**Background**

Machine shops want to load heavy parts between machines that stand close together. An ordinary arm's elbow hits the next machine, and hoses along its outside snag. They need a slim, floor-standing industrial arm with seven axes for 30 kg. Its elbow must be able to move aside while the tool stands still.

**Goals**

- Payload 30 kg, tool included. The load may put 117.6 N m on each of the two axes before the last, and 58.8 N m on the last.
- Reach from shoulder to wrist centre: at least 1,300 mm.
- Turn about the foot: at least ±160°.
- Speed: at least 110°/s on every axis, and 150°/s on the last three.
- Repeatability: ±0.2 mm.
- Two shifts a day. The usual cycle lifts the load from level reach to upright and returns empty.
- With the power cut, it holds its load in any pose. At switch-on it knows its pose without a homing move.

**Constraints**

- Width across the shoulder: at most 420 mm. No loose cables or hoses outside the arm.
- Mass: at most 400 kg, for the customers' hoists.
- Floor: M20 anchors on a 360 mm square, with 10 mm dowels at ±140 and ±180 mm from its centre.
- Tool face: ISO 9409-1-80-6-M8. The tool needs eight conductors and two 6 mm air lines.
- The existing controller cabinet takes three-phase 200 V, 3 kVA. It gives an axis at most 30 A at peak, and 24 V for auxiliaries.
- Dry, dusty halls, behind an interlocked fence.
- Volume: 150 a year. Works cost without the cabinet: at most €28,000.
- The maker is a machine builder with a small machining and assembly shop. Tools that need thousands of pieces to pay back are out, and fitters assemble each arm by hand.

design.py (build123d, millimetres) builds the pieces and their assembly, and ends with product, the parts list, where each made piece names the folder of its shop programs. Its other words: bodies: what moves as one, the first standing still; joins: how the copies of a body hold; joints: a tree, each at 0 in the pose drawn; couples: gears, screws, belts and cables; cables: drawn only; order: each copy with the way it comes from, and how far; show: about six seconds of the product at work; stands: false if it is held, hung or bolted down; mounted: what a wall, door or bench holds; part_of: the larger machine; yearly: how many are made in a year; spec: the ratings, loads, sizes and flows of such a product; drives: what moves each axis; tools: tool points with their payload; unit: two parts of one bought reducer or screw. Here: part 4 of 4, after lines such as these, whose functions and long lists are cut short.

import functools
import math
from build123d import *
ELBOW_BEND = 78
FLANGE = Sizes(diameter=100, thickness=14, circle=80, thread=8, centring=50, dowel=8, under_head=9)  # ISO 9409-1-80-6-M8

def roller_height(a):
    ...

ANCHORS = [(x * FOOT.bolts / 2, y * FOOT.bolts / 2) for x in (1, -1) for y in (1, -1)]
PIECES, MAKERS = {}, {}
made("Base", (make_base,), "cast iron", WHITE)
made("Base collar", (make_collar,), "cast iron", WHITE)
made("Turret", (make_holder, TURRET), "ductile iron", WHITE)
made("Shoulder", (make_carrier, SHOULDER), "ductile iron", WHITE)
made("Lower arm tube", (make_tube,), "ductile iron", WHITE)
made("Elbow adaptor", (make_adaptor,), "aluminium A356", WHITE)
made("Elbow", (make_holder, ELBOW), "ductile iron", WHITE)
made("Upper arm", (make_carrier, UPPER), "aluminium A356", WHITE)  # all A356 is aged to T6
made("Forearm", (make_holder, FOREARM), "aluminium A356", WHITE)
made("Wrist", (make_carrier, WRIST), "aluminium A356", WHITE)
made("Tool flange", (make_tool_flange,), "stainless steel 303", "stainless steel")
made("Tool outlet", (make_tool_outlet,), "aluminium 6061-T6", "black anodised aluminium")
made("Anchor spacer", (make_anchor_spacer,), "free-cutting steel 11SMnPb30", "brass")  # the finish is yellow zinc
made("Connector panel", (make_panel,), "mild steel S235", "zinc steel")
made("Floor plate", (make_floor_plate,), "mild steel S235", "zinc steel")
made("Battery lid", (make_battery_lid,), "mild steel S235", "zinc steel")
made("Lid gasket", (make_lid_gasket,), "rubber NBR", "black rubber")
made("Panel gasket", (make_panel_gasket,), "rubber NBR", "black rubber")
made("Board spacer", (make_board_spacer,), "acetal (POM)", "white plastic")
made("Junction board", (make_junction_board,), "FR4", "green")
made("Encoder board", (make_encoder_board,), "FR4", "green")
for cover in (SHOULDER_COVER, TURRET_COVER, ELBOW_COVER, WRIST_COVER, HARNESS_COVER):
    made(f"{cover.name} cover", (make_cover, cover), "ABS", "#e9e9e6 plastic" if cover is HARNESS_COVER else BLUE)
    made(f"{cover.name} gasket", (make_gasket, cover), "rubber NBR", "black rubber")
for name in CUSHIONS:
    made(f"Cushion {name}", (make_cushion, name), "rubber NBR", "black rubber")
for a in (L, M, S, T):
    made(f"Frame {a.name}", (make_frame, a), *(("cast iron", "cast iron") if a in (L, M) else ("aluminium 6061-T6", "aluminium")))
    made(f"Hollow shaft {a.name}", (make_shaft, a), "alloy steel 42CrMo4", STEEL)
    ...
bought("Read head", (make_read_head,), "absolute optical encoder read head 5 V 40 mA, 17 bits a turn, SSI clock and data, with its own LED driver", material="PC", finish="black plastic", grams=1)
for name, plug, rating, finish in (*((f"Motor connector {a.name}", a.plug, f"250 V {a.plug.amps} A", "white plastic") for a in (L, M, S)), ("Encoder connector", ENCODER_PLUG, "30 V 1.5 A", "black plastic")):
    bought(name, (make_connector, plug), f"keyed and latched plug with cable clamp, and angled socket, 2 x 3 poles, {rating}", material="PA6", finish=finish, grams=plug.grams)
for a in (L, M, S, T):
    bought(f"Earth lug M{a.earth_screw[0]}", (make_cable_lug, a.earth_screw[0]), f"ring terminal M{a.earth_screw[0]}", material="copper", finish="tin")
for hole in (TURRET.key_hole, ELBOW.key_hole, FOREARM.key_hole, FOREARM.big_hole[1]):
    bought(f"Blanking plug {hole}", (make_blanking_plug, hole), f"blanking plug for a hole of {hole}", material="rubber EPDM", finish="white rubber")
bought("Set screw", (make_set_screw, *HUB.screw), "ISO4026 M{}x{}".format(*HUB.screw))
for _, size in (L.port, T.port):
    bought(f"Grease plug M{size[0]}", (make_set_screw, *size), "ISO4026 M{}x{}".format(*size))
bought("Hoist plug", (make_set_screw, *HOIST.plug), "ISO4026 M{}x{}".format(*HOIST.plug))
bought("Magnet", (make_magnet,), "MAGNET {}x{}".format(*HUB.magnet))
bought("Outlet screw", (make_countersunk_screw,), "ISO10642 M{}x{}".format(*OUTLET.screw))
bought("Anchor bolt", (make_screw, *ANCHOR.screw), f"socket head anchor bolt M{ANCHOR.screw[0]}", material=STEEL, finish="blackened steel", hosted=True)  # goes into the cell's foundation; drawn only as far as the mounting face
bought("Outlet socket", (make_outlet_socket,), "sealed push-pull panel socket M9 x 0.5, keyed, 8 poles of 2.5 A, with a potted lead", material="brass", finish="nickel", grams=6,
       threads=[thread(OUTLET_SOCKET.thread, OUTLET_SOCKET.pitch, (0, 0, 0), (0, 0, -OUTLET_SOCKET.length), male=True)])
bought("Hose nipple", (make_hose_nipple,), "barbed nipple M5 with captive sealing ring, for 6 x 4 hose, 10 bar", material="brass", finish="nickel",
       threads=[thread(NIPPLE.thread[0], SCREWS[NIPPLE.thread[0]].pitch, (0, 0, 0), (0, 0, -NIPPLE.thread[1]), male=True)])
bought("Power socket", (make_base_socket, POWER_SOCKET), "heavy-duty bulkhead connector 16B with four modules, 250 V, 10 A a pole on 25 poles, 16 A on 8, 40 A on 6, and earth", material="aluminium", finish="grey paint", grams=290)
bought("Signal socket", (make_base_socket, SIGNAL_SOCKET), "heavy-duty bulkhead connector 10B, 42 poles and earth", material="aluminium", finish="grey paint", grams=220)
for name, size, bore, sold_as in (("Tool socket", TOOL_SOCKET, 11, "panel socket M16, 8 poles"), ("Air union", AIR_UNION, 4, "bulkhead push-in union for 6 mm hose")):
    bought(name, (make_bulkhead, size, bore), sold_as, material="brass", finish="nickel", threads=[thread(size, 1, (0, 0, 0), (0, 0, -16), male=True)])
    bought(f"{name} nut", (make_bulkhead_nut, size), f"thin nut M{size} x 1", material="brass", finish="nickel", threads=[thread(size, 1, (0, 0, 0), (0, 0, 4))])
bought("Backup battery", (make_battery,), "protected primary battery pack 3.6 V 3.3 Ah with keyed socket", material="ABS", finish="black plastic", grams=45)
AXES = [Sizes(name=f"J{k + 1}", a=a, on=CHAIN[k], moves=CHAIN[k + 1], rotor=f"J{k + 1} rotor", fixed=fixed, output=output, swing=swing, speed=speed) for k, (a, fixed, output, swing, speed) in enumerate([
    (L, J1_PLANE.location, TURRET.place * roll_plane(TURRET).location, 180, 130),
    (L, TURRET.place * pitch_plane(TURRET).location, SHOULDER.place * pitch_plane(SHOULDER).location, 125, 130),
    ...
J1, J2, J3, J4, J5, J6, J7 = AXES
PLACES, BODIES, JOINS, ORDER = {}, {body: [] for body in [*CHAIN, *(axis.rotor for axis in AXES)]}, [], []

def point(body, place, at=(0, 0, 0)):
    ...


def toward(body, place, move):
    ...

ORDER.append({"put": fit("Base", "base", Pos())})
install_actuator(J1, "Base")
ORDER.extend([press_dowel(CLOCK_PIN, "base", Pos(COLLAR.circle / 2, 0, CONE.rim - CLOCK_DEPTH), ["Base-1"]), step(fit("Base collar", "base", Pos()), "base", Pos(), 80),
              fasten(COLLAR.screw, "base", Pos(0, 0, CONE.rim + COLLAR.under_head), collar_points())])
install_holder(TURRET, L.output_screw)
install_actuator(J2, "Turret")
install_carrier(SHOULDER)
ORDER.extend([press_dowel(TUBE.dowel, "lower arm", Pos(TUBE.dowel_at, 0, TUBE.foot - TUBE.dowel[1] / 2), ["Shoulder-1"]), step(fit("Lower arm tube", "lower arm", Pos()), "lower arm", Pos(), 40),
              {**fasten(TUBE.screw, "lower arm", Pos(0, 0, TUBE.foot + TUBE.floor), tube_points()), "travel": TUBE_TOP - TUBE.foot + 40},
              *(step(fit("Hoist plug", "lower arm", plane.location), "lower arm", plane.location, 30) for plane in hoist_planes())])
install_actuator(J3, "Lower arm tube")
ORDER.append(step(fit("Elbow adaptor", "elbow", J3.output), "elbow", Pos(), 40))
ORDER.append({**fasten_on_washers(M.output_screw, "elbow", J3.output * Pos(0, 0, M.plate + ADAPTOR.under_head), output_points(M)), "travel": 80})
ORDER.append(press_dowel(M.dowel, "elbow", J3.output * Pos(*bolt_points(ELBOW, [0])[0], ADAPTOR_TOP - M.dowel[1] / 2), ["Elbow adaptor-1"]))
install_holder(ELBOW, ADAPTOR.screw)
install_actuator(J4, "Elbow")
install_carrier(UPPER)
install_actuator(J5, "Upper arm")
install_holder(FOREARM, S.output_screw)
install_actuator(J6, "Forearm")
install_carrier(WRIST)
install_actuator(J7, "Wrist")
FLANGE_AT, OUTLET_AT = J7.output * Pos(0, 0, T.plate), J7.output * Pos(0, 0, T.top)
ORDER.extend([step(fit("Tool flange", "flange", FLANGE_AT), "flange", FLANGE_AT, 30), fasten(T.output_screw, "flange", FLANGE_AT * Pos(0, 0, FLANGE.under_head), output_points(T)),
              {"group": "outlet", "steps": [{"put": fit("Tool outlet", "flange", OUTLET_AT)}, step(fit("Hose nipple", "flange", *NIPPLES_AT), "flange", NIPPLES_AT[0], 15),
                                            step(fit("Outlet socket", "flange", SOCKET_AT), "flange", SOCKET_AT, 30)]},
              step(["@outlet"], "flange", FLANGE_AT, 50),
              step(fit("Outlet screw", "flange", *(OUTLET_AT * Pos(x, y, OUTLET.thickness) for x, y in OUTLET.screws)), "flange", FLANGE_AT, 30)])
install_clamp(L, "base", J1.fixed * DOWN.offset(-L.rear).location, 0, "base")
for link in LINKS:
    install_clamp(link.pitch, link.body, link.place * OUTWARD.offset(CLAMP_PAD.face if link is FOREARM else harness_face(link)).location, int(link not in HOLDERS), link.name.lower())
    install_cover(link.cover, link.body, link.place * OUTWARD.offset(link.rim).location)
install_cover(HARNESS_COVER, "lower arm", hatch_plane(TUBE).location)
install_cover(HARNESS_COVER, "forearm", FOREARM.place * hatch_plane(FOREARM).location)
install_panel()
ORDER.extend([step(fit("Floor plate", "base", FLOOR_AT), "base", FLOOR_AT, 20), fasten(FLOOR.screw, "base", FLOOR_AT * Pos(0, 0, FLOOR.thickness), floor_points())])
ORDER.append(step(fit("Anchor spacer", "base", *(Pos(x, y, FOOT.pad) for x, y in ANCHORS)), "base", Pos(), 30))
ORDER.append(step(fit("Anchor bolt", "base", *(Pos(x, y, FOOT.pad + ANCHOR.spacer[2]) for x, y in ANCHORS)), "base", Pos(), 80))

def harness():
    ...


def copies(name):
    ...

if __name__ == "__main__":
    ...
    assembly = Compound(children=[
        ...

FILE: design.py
        *copies("Flexspline S"),  # Flexspline S
        *copies("Circular spline S"),  # Circular spline S
        *copies("Wave generator S"),  # Wave generator S
        *copies("Stator S"),  # Stator S
        *copies("Rotor S"),  # Rotor S
        *copies("Brake core S"),  # Brake core S
        *copies("Brake coil S"),  # Brake coil S
        *copies("Brake armature S"),  # Brake armature S
        *copies("Brake lining S"),  # Brake lining S
        *copies("Brake hub S"),  # Brake hub S
        *copies("Front bearing inner ring S"),  # Front bearing inner ring S
        *copies("Front bearing outer ring S"),  # Front bearing outer ring S
        *copies("Rear bearing inner ring S"),  # Rear bearing inner ring S
        *copies("Rear bearing outer ring S"),  # Rear bearing outer ring S
        *copies("Wave spring S"),  # Wave spring S
        *copies("Shaft seal S"),  # Shaft seal S
        *copies("Nose seal S"),  # Nose seal S
        *copies("Tail seal S"),  # Tail seal S
        *copies("Dust seal S"),  # Dust seal S
        *copies("Brim O-ring S"),  # Brim O-ring S
        *copies("Output O-ring S"),  # Output O-ring S
        *copies("Slit disc S"),  # Slit disc S
        *copies("Key S"),  # Key S
        *copies("Frame T"),  # Frame T
        *copies("Hollow shaft T"),  # Hollow shaft T
        *copies("Encoder hub T"),  # Encoder hub T
        *copies("Rear cap T"),  # Rear cap T
        *copies("Output plate T"),  # Output plate T
        *copies("Guard tube T"),  # Guard tube T
        *copies("Guard bush T"),  # Guard bush T
        *copies("Flexspline T"),  # Flexspline T
        *copies("Circular spline T"),  # Circular spline T
        *copies("Wave generator T"),  # Wave generator T
        *copies("Stator T"),  # Stator T
        *copies("Rotor T"),  # Rotor T
        *copies("Brake core T"),  # Brake core T
        *copies("Brake coil T"),  # Brake coil T
        *copies("Brake armature T"),  # Brake armature T
        *copies("Brake lining T"),  # Brake lining T
        *copies("Brake hub T"),  # Brake hub T
        *copies("Front bearing inner ring T"),  # Front bearing inner ring T
        *copies("Front bearing outer ring T"),  # Front bearing outer ring T
        *copies("Rear bearing inner ring T"),  # Rear bearing inner ring T
        *copies("Rear bearing outer ring T"),  # Rear bearing outer ring T
        *copies("Wave spring T"),  # Wave spring T
        *copies("Shaft seal T"),  # Shaft seal T
        *copies("Nose seal T"),  # Nose seal T
        *copies("Tail seal T"),  # Tail seal T
        *copies("Dust seal T"),  # Dust seal T
        *copies("Brim O-ring T"),  # Brim O-ring T
        *copies("Output O-ring T"),  # Output O-ring T
        *copies("Slit disc T"),  # Slit disc T
        *copies("Key T"),  # Key T
        *copies("Read head"),  # Read head
        *copies("Motor connector L"),  # Motor connector L
        *copies("Motor connector M"),  # Motor connector M
        *copies("Motor connector S"),  # Motor connector S
        *copies("Encoder connector"),  # Encoder connector
        *copies("Earth lug M5"),  # Earth lug M5
        *copies("Earth lug M4"),  # Earth lug M4
        *copies("Earth lug M3"),  # Earth lug M3
        *copies("Earth lug M2.5"),  # Earth lug M2.5
        *copies("Blanking plug 18"),  # Blanking plug 18
        *copies("Blanking plug 14"),  # Blanking plug 14
        *copies("Blanking plug 11"),  # Blanking plug 11
        *copies("Blanking plug 38"),  # Blanking plug 38
        *copies("Set screw"),  # Set screw
        *copies("Grease plug M6"),  # Grease plug M6
        *copies("Grease plug M4"),  # Grease plug M4
        *copies("Hoist plug"),  # Hoist plug
        *copies("Magnet"),  # Magnet
        *copies("Outlet screw"),  # Outlet screw
        *copies("Anchor bolt"),  # Anchor bolt
        *copies("Outlet socket"),  # Outlet socket
        *copies("Hose nipple"),  # Hose nipple
        *copies("Power socket"),  # Power socket
        *copies("Signal socket"),  # Signal socket
        *copies("Tool socket"),  # Tool socket
        *copies("Tool socket nut"),  # Tool socket nut
        *copies("Air union"),  # Air union
        *copies("Air union nut"),  # Air union nut
        *copies("Backup battery"),  # Backup battery
        *copies("Dowel 3x6"),  # Dowel 3x6
        *copies("Screw M3x5"),  # Screw M3x5
        *copies("Screw M5x8"),  # Screw M5x8
        *copies("Screw M4x12"),  # Screw M4x12
        *copies("Screw M2x6"),  # Screw M2x6
        *copies("Screw M5x35"),  # Screw M5x35
        *copies("Screw M8x70"),  # Screw M8x70
        *copies("Screw M5x16"),  # Screw M5x16
        *copies("Dowel 5x12"),  # Dowel 5x12
        *copies("Screw M8x90"),  # Screw M8x90
        *copies("Dowel 8x30"),  # Dowel 8x30
        *copies("Screw M6x30"),  # Screw M6x30
        *copies("Screw M10x45"),  # Screw M10x45
        *copies("Dowel 8x20"),  # Dowel 8x20
        *copies("Screw M8x30"),  # Screw M8x30
        *copies("Screw M4x6"),  # Screw M4x6
        *copies("Screw M3x10"),  # Screw M3x10
        *copies("Screw M4x30"),  # Screw M4x30
        *copies("Screw M6x50"),  # Screw M6x50
        *copies("Screw M6x65"),  # Screw M6x65
        *copies("Dowel 6x24"),  # Dowel 6x24
        *copies("Screw M3x8"),  # Screw M3x8
        *copies("Screw M8x35"),  # Screw M8x35
        *copies("Washer M8"),  # Washer M8
        *copies("Screw M2.5x10"),  # Screw M2.5x10
        *copies("Screw M3x30"),  # Screw M3x30
        *copies("Screw M5x45"),  # Screw M5x45
        *copies("Dowel 5x20"),  # Dowel 5x20
        *copies("Screw M5x25"),  # Screw M5x25
        *copies("Washer M5"),  # Washer M5
        *copies("Screw M2.5x4"),  # Screw M2.5x4
        *copies("Screw M2x8"),  # Screw M2x8
        *copies("Screw M2.5x25"),  # Screw M2.5x25
        *copies("Screw M4x40"),  # Screw M4x40
        *copies("Dowel 4x16"),  # Dowel 4x16
        *copies("Screw M4x25"),  # Screw M4x25
        *copies("Screw M5x12"),  # Screw M5x12
        *copies("Screw M4x10"),  # Screw M4x10
        *copies("Screw M4x8"),  # Screw M4x8
        *copies("Screw M5x6"),  # Screw M5x6
        *copies("Screw M3x12"),  # Screw M3x12
        *copies("Screw M3x6"),  # Screw M3x6
    ])

product = {
    "name": "Seven-axis slim industrial arm, 30 kg payload",
    "yearly": 150,
    "pieces": PIECES,
    "bodies": BODIES,
    # The oil, dust and tail seals are drawn at their bores' size; their rubber cases are sold oversize. The dowels are m6 in holes of H7, and are drawn at size
    "joins": JOINS,
    "joints": [*({"name": axis.name, "type": "hinge", "on": axis.on, "moves": axis.moves, "at": point(axis.on, axis.fixed, (0, 0, roller_height(axis.a))), "axis": toward(axis.on, axis.fixed, (0, 0, 1)),
                  "range": [-axis.swing - ELBOW_BEND * (axis is J4), axis.swing - ELBOW_BEND * (axis is J4)]} for axis in AXES),
               *({"name": axis.rotor, "type": "hinge", "on": axis.on, "moves": axis.rotor, "at": point(axis.on, axis.fixed, (0, 0, axis.a.seal_at)), "axis": toward(axis.on, axis.fixed, (0, 0, 1))} for axis in AXES)],
    # With the flexspline held and the circular spline as output, the rotor turns ratio + 1 times, the same way.
    "couples": [{"follows": axis.rotor, "drive": axis.name, "ratio": axis.a.ratio + 1, "between": [axis.reducer[1], axis.reducer[2]], "unit": True} for axis in AXES],

    # rated: the motor's torque x ratio x 0.75 or, at J1 and J2, the reducer's mean torque of 1547, rounded down; peak: the reducer's limit for starting and stopping.
    # Level, with 30 kg at 400 from J6, J2 holds 1405 N m: 840 for 133 kg of arm, 10 for the harness and 555 for the load. Lifting that takes 15.5 of its motor's 22 N m.
    # J2 moves 193 kg m2 of arm and load, and 258 of rotor. Full speed in 0.6 s takes 2135 N m of the reducer and 31.6 of the motor's peak of 33: 29 A, and 8.7 kW of the 10.4 kVA that 200 V and 30 A give.
    # Its reducer's catalogue life holds at a cubic mean of 969 N m. Lifting the load from level to upright and returning empty weighs 890; work that stays at full reach leaves a third of that life.
    # J3 and J4 hold 435 at most and have 635 left. At full speed no motor passes 2900 rpm. The amplifiers watch I2t, corrected by the thermistor on each encoder board.
    # The controller gives each axis 0.6 s to full speed, and holds the load to 12 m/s2. In any pose, with the lever from the next joint to the rollers, the output bearings are then tilted by at most
    # 2550 and 1470 N m at J1 and J2 (rated 3250), 1310 and 880 at J3 and J4 (1670), 590 and 270 at J5 and J6 (840) and 150 at J7 (280). Upright, J2's peak puts 2790 on J1's, and a stop on its brake 3770, under half of its static rating.
    # Each brake holds its joint's greatest load twice over, without the reducer's friction: 25 x 121 = 3025 N m at J2, 8 x 121 = 968 at J3 and J4. Its own three screws hold seven times its torque.
    # Each reducer is greased through one port of its output plate while the other is open: under the link's cover, through the elbow's two inner plugs at J3, and with the tool off at J7.
    # Warming puts 0.2 bar on its oil seals, which run at 11.7 m/s at most. What the nose seal weeps drains into the guard tube; the tail seal keeps it from the encoder.
    # The arm is lifted upright, with a spreader, by two M12 hoist rings in the lower arm's tube, 310 over its centre of gravity: 1.7 kN on each.
    # The ranges are the controller's. The arm has no guards of its own, and works behind an interlocked fence.
    "drives": [{"joint": axis.name, "by": axis.motor, "rated": axis.a.rated, "peak": axis.a.peak, "speed": axis.speed, "brake": True} for axis in AXES],
    "tools": [{"on": "Tool flange-1", "at": point("flange", FLANGE_AT, (0, 0, FLANGE.thickness)), "payload_kg": 30}],
    # Amplifiers, contactors and the two-channel stop circuit are in the controller's cabinet: a stop cuts the motor rail and the brake rail, and the springs set all brakes.
    # Motor rail: 3 x 200 V from the cabinet's amplifiers, which limit the current and trip on a fault; 3 kVA, by the power socket.
    # Peak 30 A at J1 and J2 (2.5 mm2, on the socket's 40 A poles), 11 A at J3 and J4 (1.5 mm2, 16 A poles), 5 A at J5 and J6 and 3 A at J7 (0.5 mm2, 10 A poles); one pole to a core.
    # Brake rail: 24 V, 4 A in all, from the cabinet's fused brake outputs, by 14 more of its poles.
    # One orange line for each axis (U, V, W, earth, brake + and -) runs to its motor connector; from there a black lead goes to the stator and a yellow pair to the brake.
    # The lines are loose ETFE cores in a braided sleeve, without a jacket: 2.5 mm2 is 2.6 across, 1.5 mm2 2.1 and 0.5 mm2 1.4, so that the three sizes lay up to 6.5, 5.6 and 4.2.
    # Earth: a green-yellow lead goes from the power socket to the panel's lug, and one from each motor connector to a lug on its rear cap, whose screws bond frame and link.
    # Encoder rail: 5 V, 0.6 A, by the signal socket and the grey cable to the junction board and its fuse. Backup rail: 3.6 V, 76 uA, from the battery by its red and black leads, a resistor and a diode; it lasts five years.
    # Each encoder loads that rail with a divider, and reports its voltage. It reads its rotor's angle at rest, and keeps the turns and the commutation offset: at servo-on each motor takes its load before its brake opens.
    # One green cable for each axis (5 V, 0 V, RS-485 A and B, backup, 0 V) runs from the junction board to its encoder connector; from there a grey lead goes to the encoder board.
    # Tool: eight conductors (black, 24 V, 2.5 A each) and two air hoses 6 x 4 (red, blue) run from the panel to the tool outlet.
    # Every cushion grips, so each joint twists only its own span of the harness, whose cores are rated 360 degrees a metre. From face to face, with the joint at its end, the shortest line of each span sees:
    # J1 180 over 528 (341), J2 125 over 419 (298), J3 170 over 816 (208), J4 110 over 312 (353), J5 170 over 503 (338), J6 110 over 308 (357), J7 180 over 531 (339).
    # Each cable is drawn in one length, without the plugs that divide it at the covers
    "cables": harness(),
    "order": ORDER,
    "show": [{"move": {"J1": -60, "J2": -35, "J4": 15, "J6": -52, "J7": -90}, "seconds": 1.3},
             {"move": {"J1": -60, "J2": -55, "J4": 12, "J6": -35, "J7": -90}, "seconds": 0.6},
             {"move": {"J1": 0, "J2": 10, "J3": 60, "J4": -20, "J5": -70, "J6": -60, "J7": 0}, "seconds": 1.4},
             {"move": {"J1": 70, "J2": -50, "J3": -30, "J4": 5, "J5": 30, "J6": -50, "J7": 100}, "seconds": 1.5},
             {"move": {"J1": 0, "J2": 0, "J3": 0, "J4": 0, "J5": 0, "J6": 0, "J7": 0}, "seconds": 1.3}],
    "stands": False,
    "mounted": ["Base-1", *(f"Anchor bolt-{k + 1}" for k in range(len(ANCHORS)))],
    "part_of": "robot cell",
    "spec": {"grams": 345000, "volts": 200, "watts": 3000, "mates": [["Tool flange-1", "PCD 80"], ["Base-1", "holes 360"]],
             "loads": [{"on": "Tool flange-1", "newtons": 300, "way": [0, 0, -1]},
                       *({"joint": name, "newton_metres": allowed} for name, allowed in (("J5", 117.6), ("J6", 117.6), ("J7", 58.8)))]},
}
